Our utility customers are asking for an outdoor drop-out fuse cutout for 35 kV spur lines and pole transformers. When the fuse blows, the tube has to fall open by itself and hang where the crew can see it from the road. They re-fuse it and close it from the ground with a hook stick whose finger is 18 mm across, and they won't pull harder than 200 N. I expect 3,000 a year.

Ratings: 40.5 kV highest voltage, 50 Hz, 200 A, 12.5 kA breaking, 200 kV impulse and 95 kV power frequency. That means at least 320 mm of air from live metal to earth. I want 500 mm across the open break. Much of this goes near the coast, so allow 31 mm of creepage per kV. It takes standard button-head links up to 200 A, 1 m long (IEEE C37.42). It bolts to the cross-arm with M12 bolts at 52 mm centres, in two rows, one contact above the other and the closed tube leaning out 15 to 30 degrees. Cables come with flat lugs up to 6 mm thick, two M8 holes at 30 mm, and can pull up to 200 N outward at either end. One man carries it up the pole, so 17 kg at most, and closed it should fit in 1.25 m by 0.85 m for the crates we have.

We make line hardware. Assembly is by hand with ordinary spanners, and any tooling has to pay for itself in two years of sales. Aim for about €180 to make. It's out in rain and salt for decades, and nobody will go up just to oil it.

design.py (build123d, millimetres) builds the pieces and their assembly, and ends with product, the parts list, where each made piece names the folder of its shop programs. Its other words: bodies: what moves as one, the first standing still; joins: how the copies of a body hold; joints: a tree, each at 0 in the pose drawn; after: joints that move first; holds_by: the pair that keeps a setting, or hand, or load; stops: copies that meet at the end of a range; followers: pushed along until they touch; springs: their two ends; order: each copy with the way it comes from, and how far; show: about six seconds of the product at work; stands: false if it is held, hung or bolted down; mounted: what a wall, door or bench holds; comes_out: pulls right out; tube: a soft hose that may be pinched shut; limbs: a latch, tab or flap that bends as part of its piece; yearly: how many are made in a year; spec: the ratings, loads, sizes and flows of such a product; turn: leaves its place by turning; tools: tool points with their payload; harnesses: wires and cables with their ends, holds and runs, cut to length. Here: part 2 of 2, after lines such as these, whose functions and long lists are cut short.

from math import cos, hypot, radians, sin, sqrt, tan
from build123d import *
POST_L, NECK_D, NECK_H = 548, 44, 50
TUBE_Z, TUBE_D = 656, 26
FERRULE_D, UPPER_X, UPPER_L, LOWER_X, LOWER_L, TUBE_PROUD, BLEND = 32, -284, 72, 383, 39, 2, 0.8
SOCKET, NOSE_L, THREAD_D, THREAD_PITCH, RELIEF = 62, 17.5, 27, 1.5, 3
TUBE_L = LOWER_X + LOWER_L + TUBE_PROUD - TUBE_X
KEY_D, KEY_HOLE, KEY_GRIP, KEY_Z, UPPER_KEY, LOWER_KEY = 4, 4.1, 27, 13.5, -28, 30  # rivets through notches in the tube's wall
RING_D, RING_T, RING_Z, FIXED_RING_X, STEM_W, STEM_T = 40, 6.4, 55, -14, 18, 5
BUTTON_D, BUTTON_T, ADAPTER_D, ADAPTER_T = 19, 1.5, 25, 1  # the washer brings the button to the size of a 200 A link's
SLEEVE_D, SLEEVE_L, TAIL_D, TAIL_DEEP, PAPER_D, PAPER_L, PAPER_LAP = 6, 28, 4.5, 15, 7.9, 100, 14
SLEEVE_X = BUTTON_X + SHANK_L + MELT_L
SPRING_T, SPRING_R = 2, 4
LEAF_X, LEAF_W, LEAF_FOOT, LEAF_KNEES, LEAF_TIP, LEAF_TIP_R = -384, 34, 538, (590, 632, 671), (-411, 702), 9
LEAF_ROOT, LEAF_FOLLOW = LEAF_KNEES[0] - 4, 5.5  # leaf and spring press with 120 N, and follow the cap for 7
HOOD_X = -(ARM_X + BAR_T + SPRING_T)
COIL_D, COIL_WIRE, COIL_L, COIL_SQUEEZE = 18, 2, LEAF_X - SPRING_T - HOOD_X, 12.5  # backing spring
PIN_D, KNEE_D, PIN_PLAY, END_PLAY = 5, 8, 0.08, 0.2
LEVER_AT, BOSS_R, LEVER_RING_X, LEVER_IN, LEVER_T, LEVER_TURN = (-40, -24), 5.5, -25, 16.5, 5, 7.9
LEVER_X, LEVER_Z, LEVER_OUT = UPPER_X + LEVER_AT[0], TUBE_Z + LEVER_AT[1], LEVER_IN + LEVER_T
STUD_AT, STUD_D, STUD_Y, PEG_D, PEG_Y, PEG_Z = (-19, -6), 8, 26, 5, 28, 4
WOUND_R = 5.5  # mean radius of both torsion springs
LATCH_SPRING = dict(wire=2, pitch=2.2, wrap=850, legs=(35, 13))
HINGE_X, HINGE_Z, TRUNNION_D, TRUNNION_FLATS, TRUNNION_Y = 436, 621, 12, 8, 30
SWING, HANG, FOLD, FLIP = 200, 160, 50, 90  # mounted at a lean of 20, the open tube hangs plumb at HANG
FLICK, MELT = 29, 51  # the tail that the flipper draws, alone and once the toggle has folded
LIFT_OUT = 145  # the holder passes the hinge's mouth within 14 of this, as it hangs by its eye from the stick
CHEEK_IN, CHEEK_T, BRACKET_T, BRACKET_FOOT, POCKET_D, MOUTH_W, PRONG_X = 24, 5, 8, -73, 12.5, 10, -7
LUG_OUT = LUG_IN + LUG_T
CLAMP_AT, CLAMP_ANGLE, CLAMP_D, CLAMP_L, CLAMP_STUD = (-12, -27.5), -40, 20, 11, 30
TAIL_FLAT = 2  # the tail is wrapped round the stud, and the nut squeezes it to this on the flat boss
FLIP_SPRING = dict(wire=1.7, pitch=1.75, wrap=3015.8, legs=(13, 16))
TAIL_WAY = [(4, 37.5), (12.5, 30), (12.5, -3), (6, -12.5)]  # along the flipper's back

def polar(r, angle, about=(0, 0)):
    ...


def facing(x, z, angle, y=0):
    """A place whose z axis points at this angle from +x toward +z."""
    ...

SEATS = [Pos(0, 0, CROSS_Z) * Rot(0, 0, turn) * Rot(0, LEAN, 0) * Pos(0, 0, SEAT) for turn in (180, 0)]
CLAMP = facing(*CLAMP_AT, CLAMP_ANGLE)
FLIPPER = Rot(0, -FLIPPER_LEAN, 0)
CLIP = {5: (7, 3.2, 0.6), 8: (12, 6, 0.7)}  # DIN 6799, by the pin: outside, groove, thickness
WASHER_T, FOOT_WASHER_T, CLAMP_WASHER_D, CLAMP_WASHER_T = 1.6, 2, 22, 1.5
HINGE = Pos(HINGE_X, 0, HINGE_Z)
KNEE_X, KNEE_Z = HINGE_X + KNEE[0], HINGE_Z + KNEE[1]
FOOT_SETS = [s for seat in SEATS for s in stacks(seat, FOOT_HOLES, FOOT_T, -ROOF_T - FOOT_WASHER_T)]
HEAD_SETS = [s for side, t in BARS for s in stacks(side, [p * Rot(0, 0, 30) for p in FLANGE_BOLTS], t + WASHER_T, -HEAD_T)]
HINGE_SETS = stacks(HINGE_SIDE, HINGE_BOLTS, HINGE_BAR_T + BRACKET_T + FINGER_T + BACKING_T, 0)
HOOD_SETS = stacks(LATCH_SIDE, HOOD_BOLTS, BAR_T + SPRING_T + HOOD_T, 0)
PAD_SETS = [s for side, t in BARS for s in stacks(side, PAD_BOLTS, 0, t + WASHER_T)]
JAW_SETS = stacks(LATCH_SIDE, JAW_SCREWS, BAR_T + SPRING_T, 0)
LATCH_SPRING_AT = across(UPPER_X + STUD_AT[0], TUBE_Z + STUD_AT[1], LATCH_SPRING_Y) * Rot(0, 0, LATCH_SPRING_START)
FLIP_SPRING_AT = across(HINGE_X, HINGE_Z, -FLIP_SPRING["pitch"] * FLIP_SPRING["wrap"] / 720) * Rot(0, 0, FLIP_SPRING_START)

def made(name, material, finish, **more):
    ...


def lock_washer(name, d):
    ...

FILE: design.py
def pin(name, d, grip):
    return {name: {"bought": f"round-head pivot pin {d} d11, grip {grip + END_PLAY:g}, grooved for DIN 6799, stainless", "material": "stainless steel", "finish": "stainless steel"}}


def bought(name, what):
    return {name: {"bought": what, "finish": "stainless steel"}}


def copies(name, *numbers):
    return [f"{name}-{n}" for n in numbers]


def put(names, way, travel):
    return {"put": [names] if isinstance(names, str) else names, "from": list(way), "travel": travel}


def way(place):
    return (place * Pos(0, 0, 1)).position - place.position


def bolt_up(sets, bolt, size, first_nut, first_bolt=None):
    """Steps for bolt sets that share one axis."""
    bolts, nuts = (range(n, n + len(sets)) for n in (first_bolt or first_nut, first_nut))
    head, nut = (way(p) for p in sets[0])
    return [put(copies(bolt, *bolts), head, 36), put(copies(f"Spring washer {size}", *nuts), nut, 18), put(copies(f"Nut {size}", *nuts), nut, 16)]


def leg_tips(place, wire, pitch, wrap, legs):
    return [list((place * Pos(p)).position) for p in ((WOUND_R, -legs[0], 0), (*polar(legs[1], wrap + 90, polar(WOUND_R, wrap)), pitch * wrap / 360))]


def insulator(n):
    axis, first = way(SEATS[n - 1]), 4 * n - 3
    _, *nuts = bolt_up(FOOT_SETS[first - 1:first + 3], "Bolt M10", "M10", first)
    bolts = [{"put": copies("Bolt M10", *(first + i for i in pair)), "path": [list(axis * 37), [0, side * (-1) ** n * 60, 0]]} for pair, side in (((0, 1), 1), ((2, 3), -1))]  # in under the first shed
    return [{"group": f"insulator {n}", "steps": [{"put": [f"Core rod-{n}"]}, put(f"Foot fitting-{n}", -axis, NECK_H), put(f"Head fitting-{n}", axis, NECK_H), {"put": [f"Housing-{n}"], "in_place": "poured"}]},
            put(f"@insulator {n}", axis, 40), *bolts, put(copies("Washer M10", *range(first, first + 4)), -axis, 20), *nuts]


def flange_and_pad_bolts(n):
    pad = PAD_SETS[2 * n - 2:2 * n]
    bolts, *nuts = bolt_up(pad, "Bolt M8x30", "M8", 2 * n + 5)
    return [put(copies("Washer M8", 2 * n - 1, 2 * n), way(SEATS[n - 1]), 10), *bolt_up(HEAD_SETS[2 * n - 2:2 * n], "Bolt M8x30", "M8", 2 * n - 1),
            bolts, put(copies("Washer M8", 2 * n + 3, 2 * n + 4), way(pad[0][1]), 20), *nuts]


X, Y, Z = Vector(1, 0, 0), Vector(0, 1, 0), Vector(0, 0, 1)
STEEL, ARM_STEEL, CASTING, CONTACT = "mild steel S235", "structural steel S355", "bronze CuAl10", "phosphor bronze"
HARD_COPPER, SPRING_STEEL = "copper CuCr1Zr", "stainless spring steel 301"
GALVANISED, BRONZE = "zinc steel", "#4a3425 bronze"
latch_tips, flip_tips = leg_tips(LATCH_SPRING_AT, **LATCH_SPRING), leg_tips(FLIP_SPRING_AT, **FLIP_SPRING)

product = {
    "name": "35 kV V-type drop-out fuse cutout",
    "yearly": 3000,
    "pieces": {
        **made("Base floor", STEEL, GALVANISED), **made("Base roof", STEEL, GALVANISED),
        **made("Core rod", "pultruded GRP", "#c9cf9a plastic"), **made("Housing", "silicone HTV", "#2a2a2f plastic"),
        **made("Foot fitting", "cast steel", GALVANISED), **made("Head fitting", "cast steel", GALVANISED),
        **made("Latch arm", ARM_STEEL, GALVANISED), **made("Hinge arm", ARM_STEEL, GALVANISED),
        **made("Latch strap", "copper ETP", "tin"), **made("Hinge strap", "copper ETP", "tin"),
        **made("Guide plate", STEEL, GALVANISED), **made("Guide hooks", STEEL, GALVANISED),
        **made("Contact jaws", CONTACT, "#7a302a bronze"), **made("Contact leaf", CONTACT, "silver"), **made("Contact fingers", HARD_COPPER, "silver"),
        **made("Backing spring", SPRING_STEEL, "stainless steel"), **made("Finger spring", SPRING_STEEL, "stainless steel"), **made("Hood", "stainless steel 304", "stainless steel"),
        **made("Hinge bracket", CASTING, BRONZE), **made("Toggle", CASTING, BRONZE), **made("Latch lever", CASTING, BRONZE),
        **made("Upper ferrule", CASTING, BRONZE), **made("Lower ferrule", CASTING, BRONZE),
        **made("Fuse tube", "filament-wound GRP", "#3b4b56 paint"), **made("Liner", "insulation winding", "#8a8578 plastic"),
        **made("Latch spring", SPRING_STEEL, "stainless steel"), **made("Flipper spring", SPRING_STEEL, "stainless steel"),
        **made("Cap", "brass C360", "silver"), **made("Flipper", "stainless steel 304", "stainless steel"), **made("Spring bush", "brass C360", "brass"),
        **made("Link button", "copper ETP", "tin"), **made("Link sleeve", "copper ETP", "tin"), **made("Paper tube", "insulation winding", "#b08850 plastic"),
        **made("Fuse element", "fine silver", "silver"), **made("Strain wire", "nichrome", "stainless steel"),
        "Tail turn": {"bought": "bare tinned copper strand 10 mm2", "material": "copper", "finish": "tin"},
        "Button washer": {"bought": f"tinned copper washer 8.4 x {ADAPTER_D} x {ADAPTER_T}", "material": "copper", "finish": "tin"},
        **bought("Ferrule rivet", f"RIVET {KEY_D}x{KEY_GRIP}"), **pin("Lever pin", PIN_D, 2 * LEVER_OUT), **pin("Toggle pin", KNEE_D, 2 * LUG_OUT), **pin("Flipper pin", PIN_D, 2 * TRUNNION_Y),
        **bought("Pin clip", f"DIN6799 {CLIP[PIN_D][1]}"), **bought("Toggle clip", f"DIN6799 {CLIP[KNEE_D][1]}"),
        **bought("Washer M4", "large or penny washer ISO7093 M4, 12 x 1, stainless"), **bought("Screw M4", "ISO4017 M4x8"),
        **bought("Clamp stud", f"ROD M8x{CLAMP_STUD}"), **bought("Clamp washer", "wide washer NF E 25-513 L, M8, 22 x 1.5, stainless"), **bought("Clamp nut", "ISO4032 M8"),
        **bought("Bolt M10", "ISO4017 M10x35"), **bought("Nut M10", "ISO4032 M10"), **bought("Bolt M8x30", "ISO4017 M8x30"), **bought("Bolt M8x35", "ISO4017 M8x35"),
        **bought("Washer M10", "ISO7089 M10"), **bought("Washer M8", "ISO7089 M8"), **bought("Nut M8", "ISO4032 M8"), **bought("Screw M5", "ISO4017 M5x25"), **bought("Nut M5", "ISO4032 M5"),
        **lock_washer("Spring washer M10", 10), **lock_washer("Spring washer M8", 8), **lock_washer("Spring washer M5", 5), **lock_washer("Clamp spring washer", 8),
    },
    "spec": {
        "volts": 35000, "amps": 200, "hz": 50, "ka": 12.5, "bil_kv": 200, "watts_lost": 40, "grams": 15000, "size": [1098, 128, 731],  # amps and watts are the holder's, with its largest link
        "mates": [*[[f"Bolt M8x30-{n}", "stud M8", list(b.position), list(way(b))] for n, (a, b) in enumerate(PAD_SETS, 7)],
                  ["Base floor-1", "cross-arm, M12 at 52"], ["Upper ferrule-1", "button-head fuse link to 200 A, IEEE C37.42, 1000 long"]],
        "swap": {"pull": [-1, 0, 0], "grip": "Toggle-1", "release": "latch", "live": False, "tools": True},  # off load, swung open, by a hook stick in the eye
        "loads": [{"on": "Latch lever-1", "newtons": 200, "way": [1, 0, 0], "at": [LEVER_X + LEVER_RING_X, 0, TUBE_Z + RING_Z + RING_D / 2]},  # the hook stick
                  {"on": "Hinge arm-1", "newtons": 250, "way": [1, 0, 0]}, {"on": "Latch arm-1", "newtons": 250, "way": [-1, 0, 0]}],  # the cables
    },
    "stands": False,
    "mounted": ["Base floor-1"],
    "bodies": {
        "frame": ["Base floor-1"],
        "toggle": ["Toggle-1", "Flipper pin-1", "Pin clip-2", "Flipper spring-1", "Spring bush-1", "Clamp stud-1", "Tail turn-1", "Clamp washer-1", "Clamp spring washer-1", "Clamp nut-1"],
        "tube": ["Fuse tube-1", "Liner-1", "Upper ferrule-1", "Lower ferrule-1", "Ferrule rivet-1", "Ferrule rivet-2", "Toggle pin-1", "Toggle clip-1", "Cap-1", "Latch spring-1", "Washer M4-1", "Screw M4-1",
                 "Button washer-1", "Link button-1", "Fuse element-1", "Strain wire-1", "Paper tube-1"],
        "lever": ["Latch lever-1", "Lever pin-1", "Pin clip-1"],
        "flipper": ["Flipper-1"],
        "tail": ["Link sleeve-1"],
    },
    "joins": [
        ["Base floor-1", "Base roof-1", "weld"], ["Guide plate-1", "Latch arm-1", "weld"], ["Guide hooks-1", "Latch arm-1", "weld"],  # MIG fillets
        *[[f"{end} fitting-{n}", f"Core rod-{n}", "crimp"] for end in ("Foot", "Head") for n in (1, 2)],
        *[[f"Housing-{n}", f"{insert}-{n}", "overmould"] for insert in ("Core rod", "Foot fitting", "Head fitting") for n in (1, 2)],
        *[[name, "Fuse tube-1", "glue"] for name in ("Liner-1", "Upper ferrule-1", "Lower ferrule-1")],
        ["Fuse element-1", "Link button-1", "crimp"], ["Strain wire-1", "Link button-1", "crimp"], ["Paper tube-1", "Link button-1", "glue"],
        ["Clamp stud-1", "Toggle-1", "glue"], ["Screw M4-1", "Upper ferrule-1", "glue"],  # thread locker
        ["Pin clip-1", "Lever pin-1", "snap"], ["Pin clip-2", "Flipper pin-1", "snap"], ["Toggle clip-1", "Toggle pin-1", "snap"],
    ],
    "joints": [
        {"name": "swing", "type": "hinge", "on": "frame", "moves": "toggle", "at": [HINGE_X, 0, HINGE_Z], "axis": [0, 1, 0], "range": [0, SWING], "after": {"latch": LEVER_TURN},
         "holds_by": ["Latch lever-1", "Guide plate-1"]},
        # In a drop-out the toggle folds during the first 48 degrees of swing, and draws the latch clear without lifting it
        {"name": "fold", "type": "hinge", "on": "toggle", "moves": "tube", "at": [KNEE_X, 0, KNEE_Z], "axis": [0, -1, 0], "range": [0, FOLD],
         "after": {"latch": LEVER_TURN, "swing": 90, "melt": MELT, "flip": FLIP}, "holds_by": ["Flipper-1", "Lower ferrule-1"]},
        # The load that holds the flipper against its spring is the link's taut tail
        {"name": "flip", "type": "hinge", "on": "toggle", "moves": "flipper", "at": [HINGE_X, 0, HINGE_Z], "axis": [0, 1, 0], "range": [0, FLIP], "after": {"melt": FLICK}, "holds_by": "load"},
        {"name": "latch", "type": "hinge", "on": "tube", "moves": "lever", "at": [LEVER_X, 0, LEVER_Z], "axis": [0, 1, 0], "range": [0, LEVER_TURN]},
        {"name": "melt", "type": "slide", "on": "tube", "moves": "tail", "at": [SLEEVE_X, 0, TUBE_Z], "axis": [1, 0, 0], "range": [0, MELT], "comes_out": True, "holds_by": ["Strain wire-1", "Link sleeve-1"]},
    ],
    "limbs": [{"name": "leaf", "of": "Contact leaf-1", "box": [[-40, -LEAF_W, LEAF_ROOT - TUBE_Z], [10, LEAF_W, 60]], "at": [HOOD_X + SPRING_T / 2, 0, LEAF_ROOT], "axis": [0, -1, 0], "range": [-LEAF_FOLLOW, 2]}],
    "followers": [{"joint": "leaf", "between": ["leaf", "Cap-1"], "toward": -1}],
    "stops": [
        {"joint": "swing", "at": 0, "between": ["Upper ferrule-1", "Guide plate-1"]}, {"joint": "swing", "at": SWING, "between": ["Lower ferrule-1", "Hinge bracket-1"]},
        *[{"joint": "fold", "at": at, "between": ["Lower ferrule-1", "Toggle-1"]} for at in (0, FOLD)],
        {"joint": "flip", "at": 0, "between": ["Flipper-1", "Lower ferrule-1"]}, {"joint": "flip", "at": FLIP, "between": ["Flipper-1", "Toggle-1"]},
        *[{"joint": "latch", "at": at, "between": ["Latch lever-1", "Upper ferrule-1"]} for at in (0, LEVER_TURN)],
    ],
    "springs": [
        {"copy": "Backing spring-1", "from": ["frame", [HOOD_X, 0, TUBE_Z]], "to": ["leaf", [HOOD_X + COIL_L, 0, TUBE_Z]]},
        {"copy": "Latch spring-1", "from": ["tube", latch_tips[1]], "to": ["lever", latch_tips[0]]},
        {"copy": "Flipper spring-1", "from": ["toggle", flip_tips[0]], "to": ["flipper", flip_tips[1]]},
    ],
    "harnesses": [{
        "name": "Link tail", "after": "Cap-1",  # crimped in the sleeve, drawn taut over the flipper and wrapped round the stud
        "ends": {"sleeve": {"on": "Link sleeve-1", "by": "lead", "at": [SLEEVE_X + SLEEVE_L, 0, TUBE_Z], "out": [1, 0, 0]},
                 "clamp": {"on": "Toggle-1", "by": "screw", "at": list((HINGE * CLAMP * Pos(-CLAMP_WASHER_D / 2, 0, TAIL_FLAT / 2)).position), "out": list(way(facing(0, 0, 40)))}},
        "holds": {},
        "runs": [["sleeve", 765, [LOWER_X, 0, TUBE_Z], *[list((HINGE * FLIPPER * Pos(x, 0, z)).position) for x, z in TAIL_WAY], "clamp"]],
        "wires": [["LINE", "sleeve.1", "clamp.1", "10 mm2 bare tinned flex grey", 40]]}],
    "order": [
        {"put": ["Base floor-1"]}, put("Base roof-1", Z, 20), *insulator(1), *insulator(2),
        put("Hinge arm-1", way(SEATS[1]), 40), put("Hinge strap-1", way(SEATS[1]), 40), *flange_and_pad_bolts(2),
        put("Hinge bracket-1", X, 30), put("Contact fingers-1", (2, 0, -1), 55), put("Finger spring-1", (2, 0, -1), 55), *bolt_up(HINGE_SETS, "Bolt M8x35", "M8", 11, 1),
        {"group": "link", "steps": [{"put": ["Link button-1"]}, put(["Fuse element-1", "Strain wire-1"], X, 12), put("Link sleeve-1", X, 12), put("Paper tube-1", X, 110), put("Button washer-1", X, 120)]},
        {"group": "holder", "steps": [
            {"put": ["Liner-1"]}, put("Fuse tube-1", X, TUBE_L + 5),  # the glass is wound wet on the liner, and the two are sawn as one
            put("Upper ferrule-1", -X, SOCKET + 5), put("Lower ferrule-1", X, LOWER_L + 5), put(copies("Ferrule rivet", 1, 2), -Y, 35),
            put("Latch lever-1", Z, 60), put("Lever pin-1", -Y, 50), put("Pin clip-1", -Z, 10),
            {**put("Latch spring-1", -Y, 15), "turn": {"at": [latch_tips[1][0], 0, TUBE_Z + PEG_Z], "axis": [0, 1, 0], "angle": 2.5}},  # its long leg is lifted over the groove's lip
            put("Washer M4-1", -Y, 10), put("Screw M4-1", -Y, 10),
            put("Toggle-1", -Z, 20), put("Toggle pin-1", -Y, 40), put("Toggle clip-1", -Z, 12), put("Clamp stud-1", way(CLAMP), 15),
            {"group": "spring", "steps": [{"put": ["Spring bush-1"]}, put("Flipper spring-1", -Y, 20)]}, put("@spring", X, 35),
            put("Flipper-1", (5, 0, 2), 40), put("Flipper pin-1", -Y, 70), put("Pin clip-2", -Z, 10),
            put("@link", -X, 160), put("Cap-1", -X, 25), *[put(name, way(CLAMP), 22) for name in ("Tail turn-1", "Clamp washer-1", "Clamp spring washer-1", "Clamp nut-1")]]},
        {"put": ["@holder"], "turn": {"at": [HINGE_X, 0, HINGE_Z], "axis": [0, 1, 0], "angle": LIFT_OUT}, "path": [[PRONG_X - POCKET_D / 2, 0, 0], [0, 0, 60]]},
        {"group": "latch contact", "steps": [
            {"put": ["Latch arm-1"]}, put("Guide plate-1", Z, 20), put("Guide hooks-1", X, 30), put("Latch strap-1", way(SEATS[0]), 40),
            put("Contact jaws-1", Z, 20), *bolt_up(JAW_SETS, "Screw M5", "M5", 1),
            put("Contact leaf-1", -X, 30), put("Backing spring-1", -X, 30), put("Hood-1", -X, 30), *bolt_up(HOOD_SETS, "Bolt M8x30", "M8", 5)]},
        put("@latch contact", -X, 80), *flange_and_pad_bolts(1),  # then the span is set to the hung holder, at the M10 bolts
    ],
    "show": [
        {"move": {"melt": FLICK, "flip": FLIP}, "seconds": 0.6},
        *[{"move": {"swing": s, "fold": f, "melt": FLICK + (MELT - FLICK) * f / FOLD}, "seconds": 0.2} for s, f in ((10, 10.35), (20, 20.7), (34, 35.1), (48.6, FOLD))],
        {"move": {"swing": 120}, "seconds": 0.8}, {"move": {"swing": SWING, "fold": 0}, "seconds": 0.7}, {"move": {"swing": HANG}, "seconds": 0.6}, {"move": {"flip": 0, "melt": 0}, "seconds": 0.5},
        {"move": {"swing": 3}, "seconds": 1.5}, {"move": {"latch": LEVER_TURN}, "seconds": 0.2}, {"move": {"swing": 0}, "seconds": 0.4}, {"move": {"latch": 0}, "seconds": 0.2},
    ],
}
